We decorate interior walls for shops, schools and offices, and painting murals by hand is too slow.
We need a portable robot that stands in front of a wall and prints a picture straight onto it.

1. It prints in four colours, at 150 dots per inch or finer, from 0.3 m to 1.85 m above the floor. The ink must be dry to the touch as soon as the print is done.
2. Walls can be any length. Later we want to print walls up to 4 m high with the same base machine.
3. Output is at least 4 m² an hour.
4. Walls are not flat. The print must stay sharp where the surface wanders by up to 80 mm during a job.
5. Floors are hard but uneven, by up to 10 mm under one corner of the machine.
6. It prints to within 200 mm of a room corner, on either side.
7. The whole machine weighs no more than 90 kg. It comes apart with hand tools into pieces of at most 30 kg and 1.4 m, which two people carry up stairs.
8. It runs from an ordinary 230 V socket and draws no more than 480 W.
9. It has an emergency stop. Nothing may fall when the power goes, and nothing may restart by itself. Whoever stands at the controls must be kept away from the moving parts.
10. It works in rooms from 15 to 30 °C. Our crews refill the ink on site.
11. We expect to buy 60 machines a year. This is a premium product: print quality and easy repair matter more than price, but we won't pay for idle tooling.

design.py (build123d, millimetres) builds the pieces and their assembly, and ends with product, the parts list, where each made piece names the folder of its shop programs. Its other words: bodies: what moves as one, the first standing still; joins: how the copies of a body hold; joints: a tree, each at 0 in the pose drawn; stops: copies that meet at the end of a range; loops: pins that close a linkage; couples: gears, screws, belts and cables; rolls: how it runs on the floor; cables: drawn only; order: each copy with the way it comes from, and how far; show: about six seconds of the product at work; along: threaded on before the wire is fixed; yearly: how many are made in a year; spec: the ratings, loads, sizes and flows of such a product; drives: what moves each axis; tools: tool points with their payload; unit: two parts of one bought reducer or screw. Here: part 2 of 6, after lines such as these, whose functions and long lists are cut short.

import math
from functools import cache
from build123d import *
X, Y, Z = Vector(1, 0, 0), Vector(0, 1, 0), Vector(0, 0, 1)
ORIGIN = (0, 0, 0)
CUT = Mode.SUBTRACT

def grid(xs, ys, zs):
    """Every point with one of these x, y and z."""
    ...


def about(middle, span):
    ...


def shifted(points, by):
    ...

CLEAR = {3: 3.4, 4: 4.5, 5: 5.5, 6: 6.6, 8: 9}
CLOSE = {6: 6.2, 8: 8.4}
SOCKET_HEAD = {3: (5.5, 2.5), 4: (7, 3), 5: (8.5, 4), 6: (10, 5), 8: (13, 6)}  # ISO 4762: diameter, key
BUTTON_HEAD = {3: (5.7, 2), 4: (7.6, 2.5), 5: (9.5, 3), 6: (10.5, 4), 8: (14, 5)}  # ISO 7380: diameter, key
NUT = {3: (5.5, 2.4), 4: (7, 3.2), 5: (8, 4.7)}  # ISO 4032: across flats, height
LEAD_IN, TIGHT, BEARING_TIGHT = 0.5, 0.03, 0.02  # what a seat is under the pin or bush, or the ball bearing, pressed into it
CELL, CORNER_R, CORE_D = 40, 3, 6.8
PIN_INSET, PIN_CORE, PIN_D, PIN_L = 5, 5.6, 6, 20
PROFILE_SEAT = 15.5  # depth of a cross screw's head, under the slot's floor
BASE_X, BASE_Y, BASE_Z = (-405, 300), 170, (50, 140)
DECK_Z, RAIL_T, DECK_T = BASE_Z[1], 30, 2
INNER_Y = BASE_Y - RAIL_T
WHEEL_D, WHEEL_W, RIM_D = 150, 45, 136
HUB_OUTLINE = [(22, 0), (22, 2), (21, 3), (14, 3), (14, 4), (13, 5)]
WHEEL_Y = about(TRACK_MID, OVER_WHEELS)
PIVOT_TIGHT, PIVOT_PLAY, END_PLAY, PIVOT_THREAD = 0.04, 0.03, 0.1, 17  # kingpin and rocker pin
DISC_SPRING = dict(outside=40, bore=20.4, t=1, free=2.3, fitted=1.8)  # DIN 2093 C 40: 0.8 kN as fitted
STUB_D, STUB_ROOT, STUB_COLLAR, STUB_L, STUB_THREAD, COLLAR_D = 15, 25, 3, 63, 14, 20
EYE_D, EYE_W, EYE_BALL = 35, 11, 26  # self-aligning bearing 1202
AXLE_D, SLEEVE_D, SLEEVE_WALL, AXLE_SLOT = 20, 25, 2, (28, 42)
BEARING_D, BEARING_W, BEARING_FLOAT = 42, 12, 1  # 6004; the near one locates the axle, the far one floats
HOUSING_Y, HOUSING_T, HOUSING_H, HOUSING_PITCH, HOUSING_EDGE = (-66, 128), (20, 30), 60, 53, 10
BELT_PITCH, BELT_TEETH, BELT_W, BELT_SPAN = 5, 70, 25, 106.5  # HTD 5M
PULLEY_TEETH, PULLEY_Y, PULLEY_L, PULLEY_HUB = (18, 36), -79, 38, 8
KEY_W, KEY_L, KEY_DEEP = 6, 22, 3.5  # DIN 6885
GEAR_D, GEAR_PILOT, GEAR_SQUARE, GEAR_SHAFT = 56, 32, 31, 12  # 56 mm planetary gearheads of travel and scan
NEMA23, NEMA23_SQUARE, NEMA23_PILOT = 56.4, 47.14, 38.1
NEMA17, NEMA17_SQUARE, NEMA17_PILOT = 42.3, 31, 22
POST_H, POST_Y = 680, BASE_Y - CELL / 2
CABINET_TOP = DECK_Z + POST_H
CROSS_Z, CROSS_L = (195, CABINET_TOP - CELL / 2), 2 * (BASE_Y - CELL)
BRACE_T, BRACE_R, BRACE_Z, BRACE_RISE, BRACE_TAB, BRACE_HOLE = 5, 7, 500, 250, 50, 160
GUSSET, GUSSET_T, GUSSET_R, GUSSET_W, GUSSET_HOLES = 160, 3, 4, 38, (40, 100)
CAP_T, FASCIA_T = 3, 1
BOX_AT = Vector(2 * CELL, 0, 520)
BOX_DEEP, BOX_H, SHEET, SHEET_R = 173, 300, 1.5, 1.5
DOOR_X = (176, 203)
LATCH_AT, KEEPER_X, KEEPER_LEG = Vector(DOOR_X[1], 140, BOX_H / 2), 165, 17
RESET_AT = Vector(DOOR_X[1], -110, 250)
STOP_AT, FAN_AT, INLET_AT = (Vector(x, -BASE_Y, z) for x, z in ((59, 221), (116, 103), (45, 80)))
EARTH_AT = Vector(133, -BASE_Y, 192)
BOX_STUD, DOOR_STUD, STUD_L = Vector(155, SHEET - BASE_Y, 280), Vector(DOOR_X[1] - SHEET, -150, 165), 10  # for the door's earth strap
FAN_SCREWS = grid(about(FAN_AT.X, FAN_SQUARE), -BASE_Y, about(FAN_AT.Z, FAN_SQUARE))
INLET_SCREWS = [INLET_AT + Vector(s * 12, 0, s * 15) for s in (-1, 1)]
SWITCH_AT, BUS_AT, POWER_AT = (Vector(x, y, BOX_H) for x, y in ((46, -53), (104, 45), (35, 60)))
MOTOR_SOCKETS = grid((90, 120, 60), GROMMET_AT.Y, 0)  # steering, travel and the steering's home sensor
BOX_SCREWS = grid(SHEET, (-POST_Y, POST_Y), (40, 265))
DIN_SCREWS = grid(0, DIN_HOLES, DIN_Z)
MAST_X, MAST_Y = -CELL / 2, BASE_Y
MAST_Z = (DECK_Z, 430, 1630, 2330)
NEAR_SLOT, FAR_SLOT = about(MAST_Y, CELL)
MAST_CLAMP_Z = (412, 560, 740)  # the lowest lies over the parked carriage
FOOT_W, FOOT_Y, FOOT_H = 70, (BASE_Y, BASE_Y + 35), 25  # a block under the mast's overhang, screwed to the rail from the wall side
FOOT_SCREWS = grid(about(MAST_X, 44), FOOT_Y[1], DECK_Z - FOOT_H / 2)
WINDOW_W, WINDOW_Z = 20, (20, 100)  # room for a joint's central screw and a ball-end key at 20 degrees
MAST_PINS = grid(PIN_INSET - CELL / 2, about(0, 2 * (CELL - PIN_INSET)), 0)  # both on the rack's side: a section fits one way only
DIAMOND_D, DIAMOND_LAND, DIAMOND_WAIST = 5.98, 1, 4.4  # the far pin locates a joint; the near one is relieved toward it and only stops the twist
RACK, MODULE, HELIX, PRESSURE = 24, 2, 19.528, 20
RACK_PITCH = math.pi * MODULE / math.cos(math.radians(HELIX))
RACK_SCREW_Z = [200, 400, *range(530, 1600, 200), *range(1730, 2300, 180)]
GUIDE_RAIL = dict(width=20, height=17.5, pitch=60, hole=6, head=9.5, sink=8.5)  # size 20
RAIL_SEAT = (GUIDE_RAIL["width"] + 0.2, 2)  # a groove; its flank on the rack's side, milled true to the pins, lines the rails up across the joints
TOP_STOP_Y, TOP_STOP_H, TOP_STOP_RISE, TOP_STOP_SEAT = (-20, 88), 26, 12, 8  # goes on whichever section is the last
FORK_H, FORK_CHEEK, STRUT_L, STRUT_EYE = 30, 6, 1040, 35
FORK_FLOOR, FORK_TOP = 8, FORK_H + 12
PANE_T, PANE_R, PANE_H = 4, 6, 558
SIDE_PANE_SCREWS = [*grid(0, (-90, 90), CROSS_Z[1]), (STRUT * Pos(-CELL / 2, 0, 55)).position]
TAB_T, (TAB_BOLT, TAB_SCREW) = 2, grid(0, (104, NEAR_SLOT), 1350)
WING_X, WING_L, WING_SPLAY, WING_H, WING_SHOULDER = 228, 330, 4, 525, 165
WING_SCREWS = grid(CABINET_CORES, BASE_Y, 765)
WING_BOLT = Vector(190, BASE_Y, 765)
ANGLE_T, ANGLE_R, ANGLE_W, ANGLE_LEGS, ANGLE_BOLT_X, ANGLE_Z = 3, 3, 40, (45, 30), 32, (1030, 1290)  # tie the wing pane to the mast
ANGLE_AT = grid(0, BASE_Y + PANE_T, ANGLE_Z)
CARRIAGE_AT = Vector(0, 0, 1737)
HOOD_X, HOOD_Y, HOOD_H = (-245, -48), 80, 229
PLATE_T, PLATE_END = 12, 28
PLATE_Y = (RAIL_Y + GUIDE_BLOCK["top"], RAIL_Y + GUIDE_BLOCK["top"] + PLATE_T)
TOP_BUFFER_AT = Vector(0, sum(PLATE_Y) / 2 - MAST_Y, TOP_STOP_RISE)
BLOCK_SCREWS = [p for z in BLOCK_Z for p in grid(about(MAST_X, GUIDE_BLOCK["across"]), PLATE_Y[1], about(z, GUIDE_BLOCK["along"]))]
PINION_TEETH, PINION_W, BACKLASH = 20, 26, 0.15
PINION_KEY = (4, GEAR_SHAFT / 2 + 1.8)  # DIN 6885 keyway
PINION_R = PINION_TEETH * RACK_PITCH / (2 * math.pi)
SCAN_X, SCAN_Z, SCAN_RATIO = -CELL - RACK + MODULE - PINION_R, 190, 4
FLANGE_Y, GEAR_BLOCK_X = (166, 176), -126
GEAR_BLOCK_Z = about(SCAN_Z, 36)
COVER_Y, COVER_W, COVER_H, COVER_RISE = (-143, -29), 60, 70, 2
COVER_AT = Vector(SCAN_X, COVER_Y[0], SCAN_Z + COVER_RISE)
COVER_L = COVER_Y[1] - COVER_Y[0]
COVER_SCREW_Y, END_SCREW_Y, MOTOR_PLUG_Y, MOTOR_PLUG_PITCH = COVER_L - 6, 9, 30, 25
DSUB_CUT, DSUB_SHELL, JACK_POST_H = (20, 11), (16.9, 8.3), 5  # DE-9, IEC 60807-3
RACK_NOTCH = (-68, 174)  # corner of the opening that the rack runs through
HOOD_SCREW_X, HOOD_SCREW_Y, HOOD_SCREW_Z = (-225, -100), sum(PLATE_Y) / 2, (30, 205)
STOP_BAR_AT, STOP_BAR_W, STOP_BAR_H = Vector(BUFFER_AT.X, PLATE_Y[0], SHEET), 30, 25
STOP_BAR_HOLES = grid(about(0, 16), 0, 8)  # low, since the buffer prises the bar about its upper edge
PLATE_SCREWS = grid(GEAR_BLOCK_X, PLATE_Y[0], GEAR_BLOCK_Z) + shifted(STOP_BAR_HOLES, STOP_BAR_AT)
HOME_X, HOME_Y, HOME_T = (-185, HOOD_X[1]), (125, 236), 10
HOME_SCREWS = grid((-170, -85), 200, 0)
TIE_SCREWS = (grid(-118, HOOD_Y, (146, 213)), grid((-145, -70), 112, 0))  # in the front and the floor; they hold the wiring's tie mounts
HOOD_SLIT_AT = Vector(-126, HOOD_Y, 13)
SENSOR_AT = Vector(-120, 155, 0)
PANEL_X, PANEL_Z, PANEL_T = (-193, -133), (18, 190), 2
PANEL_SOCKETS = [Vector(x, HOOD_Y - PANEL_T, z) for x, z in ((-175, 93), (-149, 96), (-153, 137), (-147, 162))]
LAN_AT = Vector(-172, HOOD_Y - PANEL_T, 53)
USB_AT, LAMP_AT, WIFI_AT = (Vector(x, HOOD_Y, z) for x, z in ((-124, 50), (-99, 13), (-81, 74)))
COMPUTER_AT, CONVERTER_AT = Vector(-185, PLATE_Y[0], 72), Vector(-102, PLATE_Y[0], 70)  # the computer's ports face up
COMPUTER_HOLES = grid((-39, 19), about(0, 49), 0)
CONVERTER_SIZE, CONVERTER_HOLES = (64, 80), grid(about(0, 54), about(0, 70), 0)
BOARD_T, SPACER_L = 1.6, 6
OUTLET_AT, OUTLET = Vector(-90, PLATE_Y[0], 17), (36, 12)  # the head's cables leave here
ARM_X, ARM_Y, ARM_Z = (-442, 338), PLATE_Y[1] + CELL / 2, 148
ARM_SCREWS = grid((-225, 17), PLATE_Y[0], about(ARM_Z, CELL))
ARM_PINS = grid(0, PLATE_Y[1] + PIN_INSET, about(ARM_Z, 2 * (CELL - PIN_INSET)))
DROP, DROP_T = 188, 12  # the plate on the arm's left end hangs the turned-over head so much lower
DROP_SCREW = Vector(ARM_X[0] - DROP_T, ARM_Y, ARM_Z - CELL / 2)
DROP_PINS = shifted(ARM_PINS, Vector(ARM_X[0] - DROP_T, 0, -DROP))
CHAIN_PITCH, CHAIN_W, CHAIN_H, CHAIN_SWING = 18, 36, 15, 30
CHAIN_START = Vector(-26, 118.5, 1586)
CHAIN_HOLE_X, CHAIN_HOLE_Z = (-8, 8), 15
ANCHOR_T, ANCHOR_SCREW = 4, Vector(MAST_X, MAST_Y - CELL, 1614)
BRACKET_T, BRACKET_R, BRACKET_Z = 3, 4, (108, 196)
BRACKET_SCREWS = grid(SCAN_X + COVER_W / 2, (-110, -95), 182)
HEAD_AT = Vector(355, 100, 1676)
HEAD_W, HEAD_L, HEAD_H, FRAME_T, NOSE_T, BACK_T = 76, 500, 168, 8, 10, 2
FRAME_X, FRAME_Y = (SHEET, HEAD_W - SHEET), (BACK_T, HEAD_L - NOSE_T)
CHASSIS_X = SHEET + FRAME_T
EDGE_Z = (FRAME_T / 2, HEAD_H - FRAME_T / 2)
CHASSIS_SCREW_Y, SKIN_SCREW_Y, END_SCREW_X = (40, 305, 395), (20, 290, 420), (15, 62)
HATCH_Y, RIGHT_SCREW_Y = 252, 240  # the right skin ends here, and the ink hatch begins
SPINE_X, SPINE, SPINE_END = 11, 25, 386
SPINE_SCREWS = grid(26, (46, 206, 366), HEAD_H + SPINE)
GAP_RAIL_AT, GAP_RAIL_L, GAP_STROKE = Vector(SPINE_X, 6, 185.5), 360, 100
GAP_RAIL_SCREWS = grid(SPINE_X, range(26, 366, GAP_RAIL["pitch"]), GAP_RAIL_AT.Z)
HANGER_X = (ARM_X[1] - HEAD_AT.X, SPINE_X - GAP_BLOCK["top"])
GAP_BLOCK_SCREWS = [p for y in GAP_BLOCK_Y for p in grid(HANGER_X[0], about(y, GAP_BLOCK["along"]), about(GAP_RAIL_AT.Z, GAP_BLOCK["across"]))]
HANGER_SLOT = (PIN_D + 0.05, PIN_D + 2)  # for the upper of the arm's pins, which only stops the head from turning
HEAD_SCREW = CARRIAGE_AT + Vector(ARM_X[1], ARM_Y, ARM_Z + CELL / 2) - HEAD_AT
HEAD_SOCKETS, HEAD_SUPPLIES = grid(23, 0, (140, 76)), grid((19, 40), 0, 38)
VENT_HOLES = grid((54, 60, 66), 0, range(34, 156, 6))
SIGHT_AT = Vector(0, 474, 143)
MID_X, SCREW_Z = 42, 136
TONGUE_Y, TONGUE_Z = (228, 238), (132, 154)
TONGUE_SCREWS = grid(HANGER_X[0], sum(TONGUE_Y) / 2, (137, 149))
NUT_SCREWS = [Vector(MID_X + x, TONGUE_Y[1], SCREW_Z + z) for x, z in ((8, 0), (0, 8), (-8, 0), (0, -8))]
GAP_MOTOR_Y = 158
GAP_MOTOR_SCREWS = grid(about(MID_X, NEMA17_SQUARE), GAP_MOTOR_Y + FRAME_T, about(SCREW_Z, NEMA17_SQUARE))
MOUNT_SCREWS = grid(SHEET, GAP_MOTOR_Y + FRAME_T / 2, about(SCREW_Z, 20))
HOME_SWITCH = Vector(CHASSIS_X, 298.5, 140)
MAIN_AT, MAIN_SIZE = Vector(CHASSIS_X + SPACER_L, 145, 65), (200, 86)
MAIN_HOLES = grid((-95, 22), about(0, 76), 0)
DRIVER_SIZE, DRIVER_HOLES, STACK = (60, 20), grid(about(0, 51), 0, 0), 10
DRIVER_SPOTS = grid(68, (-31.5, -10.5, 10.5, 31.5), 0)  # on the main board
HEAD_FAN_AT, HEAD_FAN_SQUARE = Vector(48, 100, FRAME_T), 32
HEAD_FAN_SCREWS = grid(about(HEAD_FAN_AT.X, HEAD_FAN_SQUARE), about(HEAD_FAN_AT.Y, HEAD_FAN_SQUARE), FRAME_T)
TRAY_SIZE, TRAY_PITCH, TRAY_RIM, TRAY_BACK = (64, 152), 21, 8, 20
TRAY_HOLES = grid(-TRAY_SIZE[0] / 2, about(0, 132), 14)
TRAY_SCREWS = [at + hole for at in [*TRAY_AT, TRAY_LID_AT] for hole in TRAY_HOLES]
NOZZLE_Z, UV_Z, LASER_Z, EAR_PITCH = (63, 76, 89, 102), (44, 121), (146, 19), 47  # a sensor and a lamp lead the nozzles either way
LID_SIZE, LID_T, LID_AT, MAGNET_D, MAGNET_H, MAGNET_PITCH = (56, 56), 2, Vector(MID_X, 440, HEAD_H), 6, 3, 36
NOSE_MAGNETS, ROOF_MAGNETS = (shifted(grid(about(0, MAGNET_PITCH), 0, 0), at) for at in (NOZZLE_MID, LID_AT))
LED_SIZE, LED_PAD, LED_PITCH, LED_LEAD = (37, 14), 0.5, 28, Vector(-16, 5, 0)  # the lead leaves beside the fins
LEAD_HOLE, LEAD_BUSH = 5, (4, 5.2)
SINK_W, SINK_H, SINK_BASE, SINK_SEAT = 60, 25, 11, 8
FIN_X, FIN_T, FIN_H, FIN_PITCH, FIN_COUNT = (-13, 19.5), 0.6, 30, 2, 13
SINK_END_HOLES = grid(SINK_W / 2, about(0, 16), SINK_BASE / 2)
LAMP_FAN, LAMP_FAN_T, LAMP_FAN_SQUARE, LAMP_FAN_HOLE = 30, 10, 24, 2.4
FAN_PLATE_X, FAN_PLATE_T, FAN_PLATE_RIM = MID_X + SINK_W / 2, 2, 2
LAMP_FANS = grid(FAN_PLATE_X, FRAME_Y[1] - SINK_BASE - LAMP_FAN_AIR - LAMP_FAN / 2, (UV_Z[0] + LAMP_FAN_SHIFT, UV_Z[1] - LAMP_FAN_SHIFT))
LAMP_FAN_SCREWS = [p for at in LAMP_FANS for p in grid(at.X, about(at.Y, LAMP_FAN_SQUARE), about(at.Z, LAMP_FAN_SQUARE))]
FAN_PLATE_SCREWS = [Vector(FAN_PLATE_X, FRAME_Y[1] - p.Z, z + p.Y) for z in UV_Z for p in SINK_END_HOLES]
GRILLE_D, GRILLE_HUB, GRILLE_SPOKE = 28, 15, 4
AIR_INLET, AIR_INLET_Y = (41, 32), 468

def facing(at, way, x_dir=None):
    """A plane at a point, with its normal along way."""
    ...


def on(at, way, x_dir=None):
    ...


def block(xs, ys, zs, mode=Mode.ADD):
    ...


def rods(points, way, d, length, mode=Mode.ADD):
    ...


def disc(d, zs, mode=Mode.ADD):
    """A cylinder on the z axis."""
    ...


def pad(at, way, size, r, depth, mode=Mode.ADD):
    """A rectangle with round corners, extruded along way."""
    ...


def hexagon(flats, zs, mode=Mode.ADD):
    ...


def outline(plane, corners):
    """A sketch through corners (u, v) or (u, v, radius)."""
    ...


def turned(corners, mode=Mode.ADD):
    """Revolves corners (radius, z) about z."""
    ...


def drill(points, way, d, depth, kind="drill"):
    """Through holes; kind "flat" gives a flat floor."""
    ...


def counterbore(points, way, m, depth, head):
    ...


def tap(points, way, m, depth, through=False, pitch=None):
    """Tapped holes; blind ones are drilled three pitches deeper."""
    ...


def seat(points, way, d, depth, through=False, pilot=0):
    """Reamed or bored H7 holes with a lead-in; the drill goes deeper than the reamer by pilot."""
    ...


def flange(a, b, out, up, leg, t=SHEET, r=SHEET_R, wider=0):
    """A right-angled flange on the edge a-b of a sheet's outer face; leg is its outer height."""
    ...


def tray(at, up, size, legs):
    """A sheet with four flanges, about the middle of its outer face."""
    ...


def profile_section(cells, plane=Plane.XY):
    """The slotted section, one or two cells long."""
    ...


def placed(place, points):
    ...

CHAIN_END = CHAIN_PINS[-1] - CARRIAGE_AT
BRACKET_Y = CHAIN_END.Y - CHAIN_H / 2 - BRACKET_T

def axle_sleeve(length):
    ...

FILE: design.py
def make_near_sleeve():
    return axle_sleeve(PULLEY_Y - PULLEY_L - WHEEL_Y[0] - WHEEL_W)


def make_pulley_sleeve():
    return axle_sleeve(HOUSING_Y[0] - PULLEY_Y)


def make_middle_sleeve():
    return axle_sleeve(HOUSING_Y[1] - HOUSING_Y[0] - 2 * BEARING_W - BEARING_FLOAT)


def make_far_sleeve():
    return axle_sleeve(WHEEL_Y[1] - WHEEL_W - HOUSING_Y[1] + BEARING_FLOAT)


@cache
def make_hub_disc():
    thick = HUB_OUTLINE[-1][1]
    with BuildPart() as hub:
        turned([(0, 0), *HUB_OUTLINE, (0, thick)])
        drill([thick * Z], -Z, CLOSE[8], thick)
    return hub.part


# Cabinet
def cabinet_post(near):
    with BuildPart() as post:
        extrude(profile_section(2), POST_H)
        counterbore(grid(about(0, CELL), -CELL / 2, [z - DECK_Z for z in CROSS_Z]), Y, 8, CELL, PROFILE_SEAT)
        if near:
            tap([(-CELL / 2, 0, POST_H)], -Z, 8, 14)
    return post.part


def make_near_post():
    return cabinet_post(True)


def make_far_post():
    return cabinet_post(False)


@cache
def make_cross_beam():
    with BuildPart() as beam:
        extrude(profile_section(2), CROSS_L)
        tap(grid(about(0, CELL), 0, 0), Z, 8, 22)
        tap(grid(about(0, CELL), 0, CROSS_L), -Z, 8, 22)
    return beam.part


def make_post_fascia():
    with BuildPart() as fascia:
        pad(ORIGIN, Z, (2 * CELL, POST_H), 1, FASCIA_T)
    return fascia.part


def make_brace():
    half, rise = CROSS_L / 2, BRACE_RISE / 2
    mitre = BRACE_T / 2 * math.tan(math.atan2(CROSS_L - BRACE_T, BRACE_RISE) / 2)
    upper = [(half, rise - mitre, BRACE_R + BRACE_T), (half, rise + BRACE_TAB), (half - BRACE_T, rise + BRACE_TAB), (half - BRACE_T, rise + mitre, BRACE_R)]
    with BuildPart() as brace:
        extrude(outline(Plane.YZ, upper + [(-c[0], -c[1], *c[2:]) for c in upper]), CELL, both=True)
        for side in (-1, 1):
            rods(grid(about(0, CELL), side * half, side * BRACE_HOLE), -side * Y, CLEAR[8], BRACE_T, CUT)
    return brace.part


@cache
def make_gusset():
    edge, heel = GUSSET_T + GUSSET_R, 12
    with BuildPart() as gusset:
        extrude(outline(Plane.XZ, [(heel, edge), (GUSSET, edge), (GUSSET, edge + 2), (edge + 2, GUSSET), (edge, GUSSET), (edge, heel), (heel, heel, 2)]), GUSSET_T, dir=Y)
        for along, out in ((X, -Z), (Z, -X)):
            flange(heel * along - edge * out, GUSSET * along - edge * out, out, Y, GUSSET_W, GUSSET_T, GUSSET_R)
            rods([h * along + CELL / 2 * Y for h in GUSSET_HOLES], -out, CLOSE[8], GUSSET_T, CUT)
    return gusset.part


def make_electrical_box():
    # The corner seams of box and door are welded shut before coating; the beads are left out
    with BuildPart() as box:
        tray(BOX_H / 2 * Z, X, (2 * BASE_Y, BOX_H), [BOX_DEEP] * 4)
        rods(BOX_SCREWS, -X, CLEAR[6], SHEET, CUT)
        rods(DIN_SCREWS, X, CLEAR[5], SHEET, CUT)
        for points, d in (([STOP_AT], 22.3), ([FAN_AT], 76), (FAN_SCREWS + [EARTH_AT], CLEAR[4]), ([INLET_AT], 24.2), (INLET_SCREWS, 2.4)):  # 22.3: IEC 60947-5-1
            rods(points, Y, d, SHEET, CUT)
        for at, d in ((SWITCH_AT, 22.3), (BUS_AT, 12.2), (POWER_AT, 20.2)):
            rods([at], -Z, d, SHEET, CUT)
        rods(MOTOR_SOCKETS, Z, 12.2, SHEET, CUT)
        rods([WING_BOLT - BOX_AT], -Y, CLEAR[4], SHEET, CUT)
        for z in range(60, 140, 10):  # air outlet
            pad((100, BASE_Y, z), -Y, (70, 4), 2, SHEET, CUT)
    return box.part


def make_box_door():
    with BuildPart() as door:
        tray((DOOR_X[1], 0, BOX_H / 2), -X, (2 * BASE_Y, BOX_H), [DOOR_X[1] - DOOR_X[0]] * 4)
        rods([LATCH_AT], -X, 20.2, SHEET, CUT)
        rods([RESET_AT], -X, 22.3, SHEET, CUT)
    return door.part


def make_latch_keeper():
    edge = SHEET + SHEET_R
    with BuildPart() as keeper:
        block((-20, -edge), (-SHEET, 0), about(0, 30))
        flange((-edge, 0, -15), (-edge, 0, 15), X, -Y, KEEPER_LEG)
    return keeper.part


# Mast
def mast_section(k):
    foot, length, flank = MAST_Z[k], MAST_Z[k + 1] - MAST_Z[k], -GUIDE_RAIL["width"] / 2
    with BuildPart() as mast:
        extrude(profile_section(2, facing(ORIGIN, Z, Y)), length)
        block((flank, flank + RAIL_SEAT[0]), (CELL - RAIL_SEAT[1], CELL), (0, length), CUT)
        counterbore(grid(CELL / 2, CELL / 2, [z - foot for z in RACK_SCREW_Z if 0 < z - foot < length]), -X, 6, CELL, PROFILE_SEAT)
        if clamps := [z - foot for z in MAST_CLAMP_Z if 0 < z - foot < length]:
            counterbore(grid(-CELL / 2, -CELL / 2, clamps), X, 8, CELL, PROFILE_SEAT)
        tap([length * Z], -Z, 8, 22)
        seat(shifted(MAST_PINS, length * Z), -Z, PIN_D - TIGHT, PIN_L / 2)
        if k:
            pad((-CELL / 2, 0, sum(WINDOW_Z) / 2), X, (WINDOW_W, WINDOW_Z[1] - WINDOW_Z[0]), 3.2, CELL, CUT)
            drill([ORIGIN], Z, CLOSE[8], WINDOW_Z[0])
            seat(MAST_PINS, Z, PIN_D + 0.02, PIN_L / 2 + 1)
        else:
            tap([CELL / 2 * Y], Z, 8, 22)
    return mast.part


def make_parking_profile():
    return mast_section(0)


def make_lower_mast():
    return mast_section(1)


def make_mast_extension():
    return mast_section(2)


def make_mast_foot():
    with BuildPart() as foot:
        block(about(MAST_X, FOOT_W), FOOT_Y, (DECK_Z - FOOT_H, DECK_Z))
        counterbore(FOOT_SCREWS, -Y, 8, FOOT_Y[1] - FOOT_Y[0], 8)
        counterbore([(MAST_X, FAR_SLOT, DECK_Z - FOOT_H)], Z, 8, FOOT_H, 8)
    return foot.part


def make_top_stop():
    heel, tip = TOP_STOP_Y
    with BuildPart() as stop:
        extrude(outline(Plane.YZ, [(heel, 0), (CELL + 2, 0), (CELL + 18, TOP_STOP_RISE, 6.5), (tip, TOP_STOP_RISE), (tip, TOP_STOP_H, 3), (26, TOP_STOP_H, 3),
                                   (12, 2 * TOP_STOP_SEAT, 6.5), (-8, 2 * TOP_STOP_SEAT), (heel, TOP_STOP_SEAT)]), CELL / 2, both=True)
        counterbore([2 * TOP_STOP_SEAT * Z], -Z, 8, 2 * TOP_STOP_SEAT, TOP_STOP_SEAT)
        seat(MAST_PINS[1:], Z, PIN_D + 0.02, PIN_L / 2 + 1)
        tap([TOP_BUFFER_AT], Z, 6, TOP_STOP_H - TOP_STOP_RISE, through=True)
    return stop.part


def make_anchor_plate():
    with BuildPart() as plate:
        pad(12 * Z, Y, (CHAIN_W, 50), 3, ANCHOR_T)
        rods([(ANCHOR_SCREW.X - CHAIN_START.X, 0, ANCHOR_SCREW.Z - CHAIN_START.Z)], Y, CLEAR[5], ANCHOR_T, CUT)
        tap(grid(CHAIN_HOLE_X, 0, CHAIN_HOLE_Z), Y, 3, ANCHOR_T, through=True)
    return plate.part


# Strut and guard
def make_strut():
    with BuildPart() as strut:
        extrude(profile_section(1), STRUT_L)
        tap([ORIGIN], Z, 8, 22)
        tap([STRUT_L * Z], -Z, 8, 22)
    return strut.part


def make_strut_fascia():
    with BuildPart() as fascia:
        pad(ORIGIN, Z, (CELL - 2, STRUT_L), 1, FASCIA_T)
    return fascia.part


def fork(width, deep):
    """A U with a screw hole in its floor."""
    block(about(0, width), about(0, deep), (0, FORK_TOP))
    block(about(0, width - 2 * FORK_CHEEK), about(0, deep), (FORK_FLOOR, FORK_TOP), CUT)
    drill([ORIGIN], Z, CLEAR[8], FORK_FLOOR)


def make_strut_foot():
    with BuildPart() as foot:
        fork(CELL, CELL)
        drill([(CELL / 2, 0, FORK_H)], -X, CLOSE[6], FORK_CHEEK)
        tap([(-CELL / 2, 0, FORK_H)], X, 6, FORK_CHEEK, through=True)
    return foot.part


def make_strut_knuckle():
    width = CELL - 2 * FORK_CHEEK - 0.1
    with BuildPart() as knuckle:
        fork(width, 30)
        drill([(width / 2, 0, FORK_H)], -X, CLOSE[6], width)
    return knuckle.part


def make_strut_head():
    with BuildPart() as head:
        block(about(0, CELL), about(0, CELL), (0, STRUT_EYE + 20))
        counterbore([(STRUT_EYE + 20) * Z], -Z, 8, STRUT_EYE + 20, STRUT_EYE)
        drill([(CELL / 2, 0, STRUT_EYE)], -X, CLEAR[8], CELL)
    return head.part


def make_side_pane():
    with BuildPart() as pane:
        extrude(outline(Plane.YZ, [(-168, -36, 3), (128, -36, 3), (128, PANE_H, 5), (64, PANE_H, 20), (-168, 55, 10)]), PANE_T, dir=-X)
        rods(shifted(SIDE_PANE_SCREWS + [TAB_BOLT], -CABINET_TOP * Z), -X, 5, PANE_T, CUT)
        rods([(0, -POST_Y, FORK_H)], -X, 8, PANE_T, CUT)  # clears the strut's pivot screw
    return pane.part


def make_pane_tab():
    with BuildPart() as tab:
        pad((TAB_BOLT - TAB_SCREW) / 2, X, (TAB_SCREW.Y - TAB_BOLT.Y + 20, 20), 4, TAB_T)
        rods([Vector(), TAB_BOLT - TAB_SCREW], X, CLEAR[4], TAB_T, CUT)
    return tab.part


def make_wing_pane():
    way = -Y.rotate(Axis.Z, WING_SPLAY)
    out = Z.cross(way)
    fold = Vector(WING_X, PANE_T, 0)
    tip, inside = fold + WING_L * way, WING_X - PANE_T * math.tan(math.radians(45 - WING_SPLAY / 2))
    plan = [(2, 0), (inside, 0, PANE_R), tuple(tip - PANE_T * out)[:2], (tip.X, tip.Y), (fold.X, fold.Y, PANE_R + PANE_T), (2, PANE_T)]
    with BuildPart() as pane:
        extrude(outline(Plane.XY.offset(1), plan), WING_H - 1, dir=Z)
        extrude(outline(Plane.XZ, [(2, -70), (WING_X - 20, -70, 5), (WING_X - 20, WING_H), (WING_SHOULDER, PANE_H, 20), (2, PANE_H)]), PANE_T, dir=Y)
        slope = outline(Plane(fold + out, x_dir=way, z_dir=way.cross(Z)), [(14, WING_H), (WING_L, 8), (WING_L + 5, 8), (WING_L + 5, PANE_H), (14, PANE_H)])
        extrude(slope, PANE_T + 2, dir=-out, mode=CUT)
        rods(shifted(WING_SCREWS + [WING_BOLT] + shifted(ANGLE_AT, Vector(ANGLE_BOLT_X, -PANE_T, 0)), -Vector(0, BASE_Y, CABINET_TOP)), Y, 5, PANE_T, CUT)
    return pane.part


@cache
def make_pane_angle():
    edge = ANGLE_T + ANGLE_R
    with BuildPart() as angle:
        block((edge, ANGLE_LEGS[0]), (0, ANGLE_T), about(0, ANGLE_W))
        flange((edge, 0, -ANGLE_W / 2), (edge, 0, ANGLE_W / 2), -X, Y, ANGLE_LEGS[1], ANGLE_T, ANGLE_R)
        rods([ANGLE_BOLT_X * X], Y, CLEAR[4], ANGLE_T, CUT)
        rods([(FAR_SLOT - ANGLE_AT[0].Y) * Y], X, CLEAR[6], ANGLE_T, CUT)
    return angle.part


# Carriage
def board_holes():
    """Where computer and converter board stand on the carriage plate."""
    return placed(on(COMPUTER_AT, -Y, Z), COMPUTER_HOLES) + placed(on(CONVERTER_AT, -Y), CONVERTER_HOLES)


def make_carriage_plate():
    with BuildPart() as plate:
        block((HOOD_X[0] + SHEET, PLATE_END), PLATE_Y, (SHEET, HOOD_H - SHEET))
        pad(OUTLET_AT, Y, OUTLET, 6, PLATE_T, CUT)
        counterbore(BLOCK_SCREWS, -Y, 5, PLATE_T, 5.5)
        counterbore(shifted(PLATE_SCREWS, PLATE_T * Y), -Y, 6, PLATE_T, 6.5)
        counterbore(ARM_SCREWS, Y, 8, PLATE_T, 3)
        tap(board_holes(), Y, 3, 8)
        tap(grid(HOOD_X[0] + SHEET, HOOD_SCREW_Y, HOOD_SCREW_Z), X, 4, 10)
        tap(grid(HOOD_SCREW_X, HOOD_SCREW_Y, HOOD_H - SHEET), -Z, 4, 10)
        tap(grid(HOOD_SCREW_X[0], HOOD_SCREW_Y, SHEET), Z, 4, 10)
    return plate.part


def make_gear_block():
    length, holes = PLATE_Y[0] - FLANGE_Y[1], [z - SCAN_Z for z in GEAR_BLOCK_Z]
    with BuildPart() as part:
        block(about(0, 30), (0, length), about(0, 60))
        tap(grid(0, 0, holes), Y, 6, 17)
        tap(grid(0, length, holes), -Y, 6, 17)
    return part.part


def make_gear_flange():
    thick, foot = FLANGE_Y[1] - FLANGE_Y[0], GEAR_BLOCK_X - SCAN_X
    with BuildPart() as part:
        block((-58, 30), (0, thick), about(0, 60))
        seat([thick * Y], -Y, GEAR_PILOT, thick, through=True)
        counterbore(grid(about(0, GEAR_SQUARE), thick, about(0, GEAR_SQUARE)), -Y, 5, thick, 5.5)
        for z in GEAR_BLOCK_Z:  # the slots set the mesh
            pad((foot, 0, z - SCAN_Z), Y, (CLEAR[6] + 2, CLEAR[6]), CLEAR[6], thick, CUT)
    return part.part


def pinion_section(thinning):
    """The transverse involute section, with a tooth on +x."""
    pressure = math.atan(math.tan(math.radians(PRESSURE)) / math.cos(math.radians(HELIX)))
    base, root, tip = PINION_R * math.cos(pressure), PINION_R - 1.25 * MODULE, PINION_R + MODULE

    def half_tooth(r):
        roll = math.acos(min(base / r, 1))
        return math.degrees((RACK_PITCH / 2 - thinning) / (2 * PINION_R) + math.tan(pressure) - pressure - math.tan(roll) + roll)

    def polar(r, angle):
        return r * X.rotate(Axis.Z, angle)

    radii, step = [base + (tip - base) * (k / 4) ** 1.5 for k in range(5)], 360 / PINION_TEETH
    with BuildSketch(mode=Mode.PRIVATE) as section:
        with BuildLine():
            for mid in (k * step for k in range(PINION_TEETH)):
                for side in (-1, 1):
                    Line(polar(root, mid + side * half_tooth(base)), polar(base, mid + side * half_tooth(base)))
                    Spline(*[polar(r, mid + side * half_tooth(r)) for r in radii])
                ThreePointArc(polar(tip, mid - half_tooth(tip)), polar(tip, mid), polar(tip, mid + half_tooth(tip)))
                ThreePointArc(polar(root, mid + half_tooth(base)), polar(root, mid + step / 2), polar(root, mid + step - half_tooth(base)))
        make_face()
    return section.face()


def make_pinion():
    twist = math.degrees(PINION_W * math.tan(math.radians(HELIX)) / PINION_R)
    edge = 0.15  # the ends of the teeth are deburred
    teeth, ends = pinion_section(BACKLASH), pinion_section(BACKLASH + 2 * edge)

    def at(z):
        return Location((0, 0, z), twist * (z / PINION_W - 0.5))

    with BuildPart() as pinion:
        loft([at(0) * ends, *[at(edge + (PINION_W - 2 * edge) * k / 6) * teeth for k in range(7)], at(PINION_W) * ends], ruled=True)
        seat([PINION_W * Z], -Z, GEAR_SHAFT, PINION_W, through=True)
        block((0, PINION_KEY[1]), about(0, PINION_KEY[0]), (0, PINION_W), CUT)
    return pinion.part


def make_stop_bar():
    with BuildPart() as bar:
        block(about(0, STOP_BAR_W), (INNER_Y - PLATE_Y[0], 0), (0, STOP_BAR_H))
        tap(STOP_BAR_HOLES, -Y, 6, 17)
    return bar.part


def make_hood():
    deep = PLATE_Y[1] - HOOD_Y
    with BuildPart() as hood:
        tray((sum(HOOD_X) / 2, HOOD_Y, HOOD_H / 2), Y, (HOOD_X[1] - HOOD_X[0], HOOD_H), [RACK_NOTCH[1] - HOOD_Y, deep, deep, deep])
        block((RACK_NOTCH[0], HOOD_X[1]), (RACK_NOTCH[1], PLATE_Y[1]), (0, HOOD_H), CUT)
        # The open corner lets a key reach the gearhead's clamp, and the hood slide back along the motor
        pad((SCAN_X + NEMA23 / 2, HOOD_Y, SCAN_Z + NEMA23 / 2), Y, (2 * NEMA23 + 2, 2 * NEMA23 + 1), 3, RACK_NOTCH[1] - HOOD_Y, CUT)
        for points, d in ((shifted(PANEL_SOCKETS, PANEL_T * Y) + [USB_AT], 12.2), ([LAN_AT + PANEL_T * Y], 20.2), ([LAMP_AT], 8.2)):
            rods(points, Y, d, SHEET, CUT)
        rods(grid(HOOD_X[0], HOOD_SCREW_Y, HOOD_SCREW_Z), X, CLEAR[4], SHEET, CUT)
        rods(grid(HOOD_SCREW_X, HOOD_SCREW_Y, HOOD_H), -Z, CLEAR[4], SHEET, CUT)
        rods(grid(HOOD_SCREW_X[0], HOOD_SCREW_Y, 0) + HOME_SCREWS, Z, CLEAR[4], SHEET, CUT)
        rods([SENSOR_AT], Z, CLEAR[8], SHEET, CUT)
        for points, inward in zip(TIE_SCREWS, (Y, Z)):
            rods(points, inward, CLEAR[3], SHEET, CUT)
        pad(HOOD_SLIT_AT, Y, (SHEET, 12), SHEET, SHEET, CUT)
    return hood.part


def make_socket_panel():
    with BuildPart() as panel:
        pad((sum(PANEL_X) / 2, HOOD_Y, sum(PANEL_Z) / 2), -Y, (PANEL_X[1] - PANEL_X[0], PANEL_Z[1] - PANEL_Z[0]), 8, PANEL_T)
        rods(PANEL_SOCKETS, Y, 12.2, PANEL_T, CUT)
        rods([LAN_AT], Y, 20.2, PANEL_T, CUT)
    return panel.part


def make_home_plate():
    with BuildPart() as plate:
        extrude(outline(Plane.XY, [(HOME_X[0], HOME_Y[0], 6), (HOME_X[1], HOME_Y[0], 6), (HOME_X[1], RACK_NOTCH[1], 3), (*RACK_NOTCH, 3), (RACK_NOTCH[0], HOME_Y[1], 3),
                                   (HOME_X[0], HOME_Y[1], 6)]), HOME_T, dir=-Z)
        drill(HOME_SCREWS, -Z, CLEAR[4], HOME_T)
        tap([SENSOR_AT], -Z, 8, HOME_T, through=True, pitch=1)
    return plate.part

def make_motor_cover():
    with BuildPart() as cover:
        pad(ORIGIN, Y, (COVER_W, COVER_H), 2 * SHEET, COVER_L)
        pad(ORIGIN, Y, (COVER_W - 2 * SHEET, COVER_H - 2 * SHEET), SHEET, COVER_L, CUT)
        for side in (-1, 1):
            drill(grid(side * COVER_W / 2, COVER_SCREW_Y, about(-COVER_RISE, 24)), -side * X, CLEAR[3], SHEET)
            drill([(0, END_SCREW_Y, side * COVER_H / 2)], -side * Z, 2.3, SHEET)
        drill(shifted(BRACKET_SCREWS, -COVER_AT), -X, CLEAR[4], SHEET)
        pad((0, MOTOR_PLUG_Y, -COVER_H / 2), Z, DSUB_CUT, 2.5, SHEET, CUT)
        drill(grid(about(0, MOTOR_PLUG_PITCH), MOTOR_PLUG_Y, -COVER_H / 2), Z, 3.2, SHEET)
    return cover.part


def make_end_cover():
    half, face = COVER_H / 2 - SHEET_R, -SHEET - SHEET_R
    with BuildPart() as cover:
        block(about(0, COVER_W), (face, -SHEET_R), (-half, half))
        for side in (-1, 1):
            flange((-COVER_W / 2, face, side * half), (COVER_W / 2, face, side * half), side * Z, Y, 19)
            rods([(0, END_SCREW_Y, side * COVER_H / 2)], side * Z, 3.2, SHEET, CUT)
        vents = (-10.5, -3.5, 3.5, 10.5)
        rods(grid(vents, face, vents), Y, 4, SHEET, CUT)
    return cover.part


def make_chain_bracket():
    left, face = BRACKET_SCREWS[0].X + BRACKET_T + BRACKET_R, BRACKET_Y
    x0, x1 = about(CHAIN_END.X, CHAIN_W)
    low, top = BRACKET_Z
    with BuildPart() as bracket:
        extrude(outline(Plane.XZ.offset(-face), [(left, top), (left, top - 28), (x0, top - 28), (x0, low, 12), (x1, low, 12), (x1, top, 2)]), BRACKET_T, dir=Y)
        flange((left, face, top - 28), (left, face, top), -X, Y, 45, BRACKET_T, BRACKET_R)
        pad((CHAIN_END.X, face, low + 34), Y, (16, 48), 4, BRACKET_T, CUT)
        rods(BRACKET_SCREWS, X, CLEAR[4], BRACKET_T, CUT)
        rods(shifted(grid((-10, 0, 10), 0, -17) + [Vector(13.5, 0, -4.5)], Vector(CHAIN_END.X, face, top)), Y, 3, BRACKET_T, CUT)  # for cable ties
        tap(grid([CHAIN_END.X + x for x in CHAIN_HOLE_X], face, CHAIN_END.Z + CHAIN_HOLE_Z), Y, 3, BRACKET_T, through=True)
    return bracket.part


def make_cross_arm():
    length = ARM_X[1] - ARM_X[0]
    with BuildPart() as arm:
        extrude(profile_section(2), length)
        for z, way in ((0, Z), (length, -Z)):  # either end takes the head; the left one, turned over
            tap([(-way.Z * CELL / 2, 0, z)], way, 8, 22)
            seat(grid(about(0, 2 * (CELL - PIN_INSET)), CELL / 2 - PIN_INSET, z), way, PIN_D - TIGHT, PIN_L / 2)
    return arm.part


def make_drop_plate():
    ys, zs = (PLATE_Y[1] - PIN_INSET, ARM_Y + CELL / 2), (ARM_Z - CELL - DROP - PIN_INSET, ARM_Z + CELL)
    lower, upper = shifted(ARM_PINS, ARM_X[0] * X)
    with BuildPart() as plate:
        pad((ARM_X[0], sum(ys) / 2, sum(zs) / 2), -X, (ys[1] - ys[0], zs[1] - zs[0]), 3, DROP_T)
        seat([upper], -X, PIN_D + 0.02, DROP_T, through=True)
        pad(lower, -X, HANGER_SLOT, PIN_D, DROP_T, CUT)
        drill([DROP_SCREW], X, CLEAR[8], DROP_T)
        seat(DROP_PINS, X, PIN_D - TIGHT, DROP_T, through=True)
        tap([DROP_SCREW - DROP * Z], X, 8, DROP_T, through=True)  # takes the head screw
    return plate.part


# Head
def make_head_hanger():
    thick = HANGER_X[1] - HANGER_X[0]
    lower, upper = shifted(ARM_PINS, CARRIAGE_AT + ARM_X[1] * X - HEAD_AT)
    with BuildPart() as hanger:
        extrude(outline(Plane.YZ.offset(HANGER_X[0]), [(148, 165, 3), (220, 165, 7), (220, 128, 3), (246, 128, 3), (246, 206, 5), (196, 252, 5), (148, 252, 3)]), thick, dir=X)
        seat([lower], X, PIN_D + 0.02, thick, through=True)
        pad(upper, X, HANGER_SLOT, PIN_D, thick, CUT)
        drill([HEAD_SCREW], X, CLEAR[8], thick)
        counterbore(GAP_BLOCK_SCREWS, X, 3, thick, 3.5)
        counterbore(TONGUE_SCREWS, X, 4, thick, 4.5)
    return hanger.part


def make_nut_tongue():
    thick = TONGUE_Y[1] - TONGUE_Y[0]
    with BuildPart() as tongue:
        extrude(outline(Plane.XZ.offset(-TONGUE_Y[0]), [(HANGER_X[1], TONGUE_Z[0]), (MID_X - 24, TONGUE_Z[0], 7), (MID_X - 14, SCREW_Z - 14, 3), (MID_X + 14, SCREW_Z - 14, 3),
                                                        (MID_X + 14, TONGUE_Z[1], 3), (HANGER_X[1], TONGUE_Z[1])]), thick, dir=Y)
        drill([(MID_X, TONGUE_Y[1], SCREW_Z)], -Y, 10.4, thick)
        tap(NUT_SCREWS, -Y, 3, thick, through=True)
        tap([(HANGER_X[1], p.Y, p.Z) for p in TONGUE_SCREWS], X, 4, 10)
    return tongue.part


def make_head_spine():
    with BuildPart() as spine:
        block((SPINE_X, SPINE_X + SPINE), (BACK_T, SPINE_END), (HEAD_H, HEAD_H + SPINE))
        tap(GAP_RAIL_SCREWS, X, 3, 8)
        counterbore(SPINE_SCREWS, -Z, 5, SPINE, 7.5)
    return spine.part


def head_plate(z, inward):
    """What roof and floor both have."""
    block(FRAME_X, FRAME_Y, about(z, FRAME_T))
    counterbore(grid(SHEET + FRAME_T / 2, CHASSIS_SCREW_Y, z - inward.Z * FRAME_T / 2), inward, 3, FRAME_T, 3.5)
    for k, sign in enumerate((1, -1)):
        tap(grid(FRAME_X[k], SKIN_SCREW_Y, z), sign * X, 3, 8)
        tap(grid(END_SCREW_X, FRAME_Y[k], z), sign * Y, 3, 8)
    tap([(FRAME_X[1], RIGHT_SCREW_Y, z)], -X, 3, 8)


def make_head_roof():
    with BuildPart() as roof:
        head_plate(EDGE_Z[1], -Z)
        tap(shifted(SPINE_SCREWS, -SPINE * Z), -Z, 5, FRAME_T, through=True)
        drill(ROOF_MAGNETS, -Z, MAGNET_D + 0.1, MAGNET_H, "flat")
    return roof.part


def make_head_floor():
    with BuildPart() as floor:
        head_plate(EDGE_Z[0], Z)
        tap(HEAD_FAN_SCREWS, -Z, 3, FRAME_T, through=True)
        drill([HEAD_FAN_AT + 13 * X.rotate(Axis.Z, a) for a in range(0, 360, 45)], -Z, 8, FRAME_T)
    return floor.part


def make_head_chassis():
    top = HEAD_H - FRAME_T
    with BuildPart() as chassis:
        block((SHEET, CHASSIS_X), FRAME_Y, (FRAME_T, top))
        pad((SHEET, sum(TONGUE_Y) / 2, top), X, (GAP_STROKE + TONGUE_Y[1] - TONGUE_Y[0], 2 * (top - TONGUE_Z[0] + 4)), 3, FRAME_T, CUT)  # its ends stop the tongue
        pad((SHEET, FRAME_Y[1], top), X, (160, 66), 8, FRAME_T, CUT)
        for y, z, size in ((111, 65, (96, 60)), (218, 65, (80, 76)), (334, 65, (112, 76)), (442, 65, (64, 76))):
            pad((SHEET, y, z), X, size, 10, FRAME_T, CUT)
        tap(grid(SHEET + FRAME_T / 2, CHASSIS_SCREW_Y, FRAME_T), Z, 3, 9)
        tap(grid(SHEET + FRAME_T / 2, CHASSIS_SCREW_Y, top), -Z, 3, 9)
        counterbore(MOUNT_SCREWS, X, 4, FRAME_T, 4.5)
        tap(placed(on(MAIN_AT - SPACER_L * X, X), MAIN_HOLES) + shifted(grid(0, (-5, 5), 0), HOME_SWITCH), -X, 3, FRAME_T, through=True)
        tap(TRAY_SCREWS, -X, 3, FRAME_T, through=True)
    return chassis.part


def make_gap_motor_mount():
    with BuildPart() as mount:
        block((CHASSIS_X, MID_X + 24), (GAP_MOTOR_Y, GAP_MOTOR_Y + FRAME_T), about(SCREW_Z, 45))
        seat([(MID_X, GAP_MOTOR_Y, SCREW_Z)], Y, NEMA17_PILOT, FRAME_T, through=True)
        drill(shifted(GAP_MOTOR_SCREWS, -FRAME_T * Y), Y, CLEAR[3], FRAME_T)
        tap(shifted(MOUNT_SCREWS, FRAME_T * X), X, 4, 10)
    return mount.part


def make_nose_plate():
    with BuildPart() as nose:
        block(FRAME_X, (FRAME_Y[1], HEAD_L), (0, HEAD_H))
        for heights, size in ((NOZZLE_Z, (26, 8)), (UV_Z, (38, 15)), (LASER_Z, (28, 12))):
            for z in heights:
                pad((MID_X, FRAME_Y[1], z), Y, size, 2.5, NOSE_T, CUT)
        tap(grid(about(MID_X, EAR_PITCH), FRAME_Y[1], NOZZLE_Z + UV_Z + LASER_Z), Y, 3, NOSE_T, through=True)
        counterbore(grid(END_SCREW_X, HEAD_L, EDGE_Z), -Y, 3, NOSE_T, 4)
        drill(NOSE_MAGNETS, -Y, MAGNET_D + 0.1, MAGNET_H, "flat")
    return nose.part


def make_nozzle_cover():
    with BuildPart() as cover:
        pad(ORIGIN, Z, LID_SIZE, 4, LID_T)
    return cover.part


@cache
def make_ink_tray():
    with BuildPart() as part:
        tray(ORIGIN, Z, TRAY_SIZE, [TRAY_RIM, TRAY_RIM, TRAY_BACK, TRAY_RIM])
        rods(TRAY_HOLES, X, CLEAR[3], SHEET, CUT)
    return part.part


def make_tray_lid():
    (wide, long), edge = TRAY_SIZE, SHEET + SHEET_R
    with BuildPart() as lid:
        block((edge - wide / 2, wide / 2 - edge), about(0, long), (0, SHEET))
        flange((edge - wide / 2, -long / 2, 0), (edge - wide / 2, long / 2, 0), -X, Z, TRAY_BACK)
        rods(TRAY_HOLES, X, CLEAR[3], SHEET, CUT)
    return lid.part


@cache
def make_lamp_sink():
    with BuildPart() as sink:
        block(about(0, SINK_W), about(0, SINK_H), (0, SINK_BASE))
        with GridLocations(0, FIN_PITCH, 1, FIN_COUNT):
            block(FIN_X, about(0, FIN_T), (SINK_BASE, SINK_BASE + FIN_H))
        counterbore(grid(about(0, EAR_PITCH), 0, SINK_BASE), -Z, 3, SINK_BASE, SINK_BASE - SINK_SEAT)
        drill([LED_LEAD], Z, LEAD_HOLE, SINK_BASE)
        tap(grid(about(0, LED_PITCH), 0, 0), Z, 3, 6)
        tap(SINK_END_HOLES, -X, 3, 8)
    return sink.part


def make_fan_plate():
    (lower, upper), reach = LAMP_FANS, LAMP_FAN / 2 + FAN_PLATE_RIM
    back = lower.Y - reach
    with BuildPart() as plate:
        pad((FAN_PLATE_X, (back + FRAME_Y[1]) / 2, (lower.Z + upper.Z) / 2), X, (FRAME_Y[1] - back, upper.Z - lower.Z + 2 * reach), 2, FAN_PLATE_T)
        with BuildSketch(*[facing(at, X) for at in LAMP_FANS]):
            Circle(GRILLE_D / 2)
            Circle(GRILLE_HUB / 2, mode=CUT)
            for turn in (-45, 45):
                Rectangle(LAMP_FAN, GRILLE_SPOKE, rotation=turn, mode=CUT)
            fillet(vertices(), 1)
        extrude(amount=FAN_PLATE_T, mode=CUT)
        rods(LAMP_FAN_SCREWS, X, 3.2, FAN_PLATE_T, CUT)
        rods(FAN_PLATE_SCREWS, X, CLEAR[3], FAN_PLATE_T, CUT)
    return plate.part


def head_skin(start, end):
    pad((0, (start + end) / 2, HEAD_H / 2), X, (end - start, HEAD_H), 1, SHEET)
    rods(grid(0, [y for y in SKIN_SCREW_Y if start < y < end], EDGE_Z), X, 3.2, SHEET, CUT)


def make_left_skin():
    with BuildPart() as skin:
        head_skin(BACK_T, HEAD_L)
        rods(grid(0, range(418, 454, 6), range(133, 154, 6)), X, 3, SHEET, CUT)
        pad((0, sum(TONGUE_Y) / 2, sum(TONGUE_Z) / 2), X, (GAP_STROKE + 14, TONGUE_Z[1] - TONGUE_Z[0] + 2), 1, SHEET, CUT)
        rods([SIGHT_AT], X, 28, SHEET, CUT)
    return skin.part


def make_right_skin():
    with BuildPart() as skin:
        head_skin(BACK_T, HATCH_Y)
        rods(grid(0, RIGHT_SCREW_Y, EDGE_Z), X, 3.2, SHEET, CUT)
    return skin.part


def make_ink_hatch():
    with BuildPart() as hatch:
        head_skin(HATCH_Y + 0.5, HEAD_L)
        for at in LAMP_FANS:
            pad((0, AIR_INLET_Y, at.Z), X, AIR_INLET, 3, SHEET, CUT)
    return hatch.part


def make_back_panel():
    step = SPINE_X + SPINE + 2
    with BuildPart() as panel:
        extrude(outline(Plane.XZ, [(0, 0, 1), (HEAD_W, 0, 1), (HEAD_W, HEAD_H, 1), (step, HEAD_H, 1), (step, HEAD_H + SPINE, 1), (0, HEAD_H + SPINE, 1)]), BACK_T, dir=Y)
        for points, d in ((grid(END_SCREW_X, 0, EDGE_Z), 3.2), (HEAD_SOCKETS, 20.2), (HEAD_SUPPLIES, 12.2), (VENT_HOLES, 3)):
            rods(points, Y, d, BACK_T, CUT)
    return panel.part


def bare_board(size, holes):
    with BuildPart() as board:
        block(about(0, size[0]), about(0, size[1]), (0, BOARD_T))
        rods(holes, Z, 3.2, BOARD_T, CUT)
    return board.part


def stack_holes():
    return [spot + hole for spot in DRIVER_SPOTS for hole in DRIVER_HOLES]


def make_main_board():
    return bare_board(MAIN_SIZE, MAIN_HOLES + stack_holes())


@cache
def make_head_board():
    return bare_board(DRIVER_SIZE, DRIVER_HOLES)


def make_converter_board():
    return bare_board(CONVERTER_SIZE, CONVERTER_HOLES)


# Standard parts
@cache
def make_socket_screw(m, length):
    head, key = SOCKET_HEAD[m]
    with BuildPart() as screw:
        turned([(0, -length), (m / 2 - 0.4, -length), (m / 2, 0.4 - length), (m / 2, 0), (head / 2, 0), (head / 2, 0.9 * m), (head / 2 - 0.1 * m, m), (0, m)])
        hexagon(key, (0.45 * m, m), CUT)
    return screw.part


@cache
def make_button_screw(m, length):
    (head, key), high = BUTTON_HEAD[m], 0.55 * m
    with BuildPart() as screw:
        turned([(0, -length), (m / 2 - 0.4, -length), (m / 2, 0.4 - length), (m / 2, 0), (head / 2, 0), (head / 2, 0.15 * high), (0.45 * head, 0.45 * high),
                (0.35 * head, 0.8 * high), (0.62 * key, high), (0, high)])
        hexagon(key, (0.3 * high, high), CUT)
    return screw.part


@cache
def make_set_screw(m, length):
    with BuildPart() as screw:
        turned([(0, -length), (m / 2 - 0.6, -length), (m / 2, 0.6 - length), (m / 2, 0), (0, 0)])
        hexagon(m / 2, (-0.4 * length, 0), CUT)
    return screw.part


@cache
def make_tapping_screw(length):
    with BuildPart() as screw:
        turned([(0, -length), (0.3, -length), (1.45, 2.3 - length), (1.45, 0), (2.75, 0), (2.75, 1.4), (1.8, 2.4), (0, 2.4)])
        block((-1.4, 1.4), (-0.3, 0.3), (1, 2.4), CUT)
        block((-0.3, 0.3), (-1.4, 1.4), (1, 2.4), CUT)
    return screw.part


@cache
def make_thumb_screw():
    with BuildPart() as screw:
        turned([(0, -8), (1.1, -8), (1.5, -7.6), (1.5, 0), (6, 0), (6, 2.2), (5.7, 2.5), (0, 2.5)])
        rods([6.2 * X.rotate(Axis.Z, a) for a in range(0, 360, 15)], Z, 1, 2.5, CUT)
    return screw.part


@cache
def make_weld_stud():
    with BuildPart() as stud:
        turned([(0, 0), (4, 0), (4, 1), (2, 1), (2, STUD_L - 0.4), (1.6, STUD_L), (0, STUD_L)])
    return stud.part


@cache
def make_nut(m, flats=None, high=3):
    flats, high = (flats, high) if flats else NUT[m]
    with BuildPart() as nut:
        hexagon(flats, (0, high))
        disc(m, (0, high), CUT)
    return nut.part


@cache
def make_slot_nut(m):
    side = [(3.9, 1.2), (3.9, 0), (6.75, 0), (6.75, -4), (4.35, -6.4)]
    with BuildPart() as nut:
        extrude(outline(Plane.YZ.offset(-8), side + [(-u, v) for u, v in side[::-1]]), 22, dir=X)
        disc(m, (-6.4, 1.2), CUT)
    return nut.part


@cache
def make_ring(bore, outside, length):
    """A washer, spacer, plain bush or bearing ring; a bearing's balls and seals are left out."""
    with BuildPart() as ring:
        disc(outside, (0, length))
        disc(bore, (0, length), CUT)
    return ring.part


@cache
def make_dowel(d, length):
    with BuildPart() as dowel:
        disc(d, (0, length))
        chamfer(dowel.edges().filter_by(GeomType.CIRCLE), 0.6)
    return dowel.part


@cache
def make_diamond_pin():
    """A round shank, and a head that bears only on two lands, at +x and -x."""
    shank, head, neck = PIN_D / 2, DIAMOND_D / 2, PIN_L / 2
    relief = [(-head, DIAMOND_LAND / 2), (0, DIAMOND_WAIST / 2), (head, DIAMOND_LAND / 2), (head, shank), (-head, shank)]
    with BuildPart() as pin:
        turned([(0, 0), (shank - LEAD_IN, 0), (shank, LEAD_IN), (shank, neck), (head, neck), (head, PIN_L - LEAD_IN), (head - LEAD_IN, PIN_L), (0, PIN_L)])
        for side in (-1, 1):
            extrude(outline(Plane.XY.offset(neck), [(x, side * y) for x, y in relief]), PIN_L - neck, dir=Z, mode=CUT)
    return pin.part


@cache
def make_magnet():
    with BuildPart() as magnet:
        disc(MAGNET_D, (0, MAGNET_H))
        chamfer(magnet.edges().filter_by(GeomType.CIRCLE), 0.15)
    return magnet.part


@cache
def make_key(width, length):
    with BuildPart() as key:
        pad(ORIGIN, Z, (width, length), width, width)
    return key.part


def make_flanged_bush(size):
    bore, wall, rim, end = size["d"] / 2, size["wall"], size["flange"] / 2, size["wall"] - size["bush"]
    outside = bore + wall + PIVOT_TIGHT / 2
    with BuildPart() as bush:
        turned([(bore, end), (outside, end), (outside, 0), (rim, 0), (rim, wall), (bore, wall)])
    return bush.part


def make_disc_spring():
    outside, bore, t, high = DISC_SPRING["outside"] / 2, DISC_SPRING["bore"] / 2, DISC_SPRING["t"], DISC_SPRING["fitted"]
    with BuildPart() as spring:
        turned([(bore, 0), (outside, high - t), (outside, high), (bore, t)])
    return spring.part


@cache
def make_eye_ring(outer):
    with BuildPart() as ring:
        Cylinder(EYE_D / 2, EYE_W)
        Sphere(EYE_BALL / 2 + 0.05 * outer, mode=CUT if outer else Mode.INTERSECT)
        Cylinder(STUB_D / 2, EYE_W, mode=CUT)
    return ring.part


# Bought units of the platform
@cache
def make_tyre():
    with BuildPart() as tyre:
        turned([(RIM_D / 2, 0), (WHEEL_D / 2, 0, 3), (WHEEL_D / 2, WHEEL_W, 3), (RIM_D / 2, WHEEL_W)])
    return tyre.part


@cache
def make_wheel_centre(driven):
    rim, boss, bore = RIM_D / 2, (28 if driven else 21), (AXLE_D / 2 if driven else 14)
    face = [(bore, 0), (boss, 0, 2), (boss + 3, 14, 5), (rim - 10, 14, 5), (rim - 6, 0, 2), (rim, 0)]
    with BuildPart() as wheel:
        turned(face + [(c[0], WHEEL_W - c[1], *c[2:]) for c in face[::-1]])
        if driven:
            block((0, AXLE_D / 2 + 2.8), about(0, KEY_W), (0, WHEEL_W), CUT)
        else:
            rods(grid(0, 0, (0, WHEEL_W - 9)), Z, 31.95, 9, CUT)
    return wheel.part


def belt_point(s, height):
    """The point s along the belt's pitch line from where it leaves the small pulley, and so far outside it."""
    small, large = (n * BELT_PITCH / (2 * math.pi) for n in PULLEY_TEETH)
    lean = math.asin((large - small) / BELT_SPAN)
    run, wrap = BELT_SPAN * math.cos(lean), large * (math.pi + 2 * lean)
    up, down = (X.rotate(Axis.Z, way * (90 + math.degrees(lean))) for way in (1, -1))
    if s < run:
        return (small + height) * up + s * up.cross(Z)
    if s < run + wrap:
        return BELT_SPAN * X + (large + height) * up.rotate(Axis.Z, -math.degrees((s - run) / large))
    if s < 2 * run + wrap:
        return BELT_SPAN * X + (large + height) * down + (s - run - wrap) * down.cross(Z)
    return (small + height) * down.rotate(Axis.Z, -math.degrees((s - 2 * run - wrap) / small))


def make_belt():
    tooth = [(-1.5, -0.55), (-0.7, -2.4), (0.7, -2.4), (1.5, -0.55), (2.5, -0.55)]
    small, large = (n * BELT_PITCH / (2 * math.pi) + 1.2 for n in PULLEY_TEETH)
    up, down = (X.rotate(Axis.Z, way * (90 + math.degrees(math.asin((large - small) / BELT_SPAN)))) for way in (1, -1))
    with BuildPart() as belt:
        with BuildSketch():
            Circle(small)
            with Locations(BELT_SPAN * X):
                Circle(large)
            Polygon(small * down, BELT_SPAN * X + large * down, BELT_SPAN * X + large * up, small * up, align=None)
            Polygon(*[belt_point((k + 0.5) * BELT_PITCH + u, h) for k in range(BELT_TEETH) for u, h in tooth][::-1], align=None, mode=CUT)
        extrude(amount=BELT_W / 2, both=True)
    return belt.part
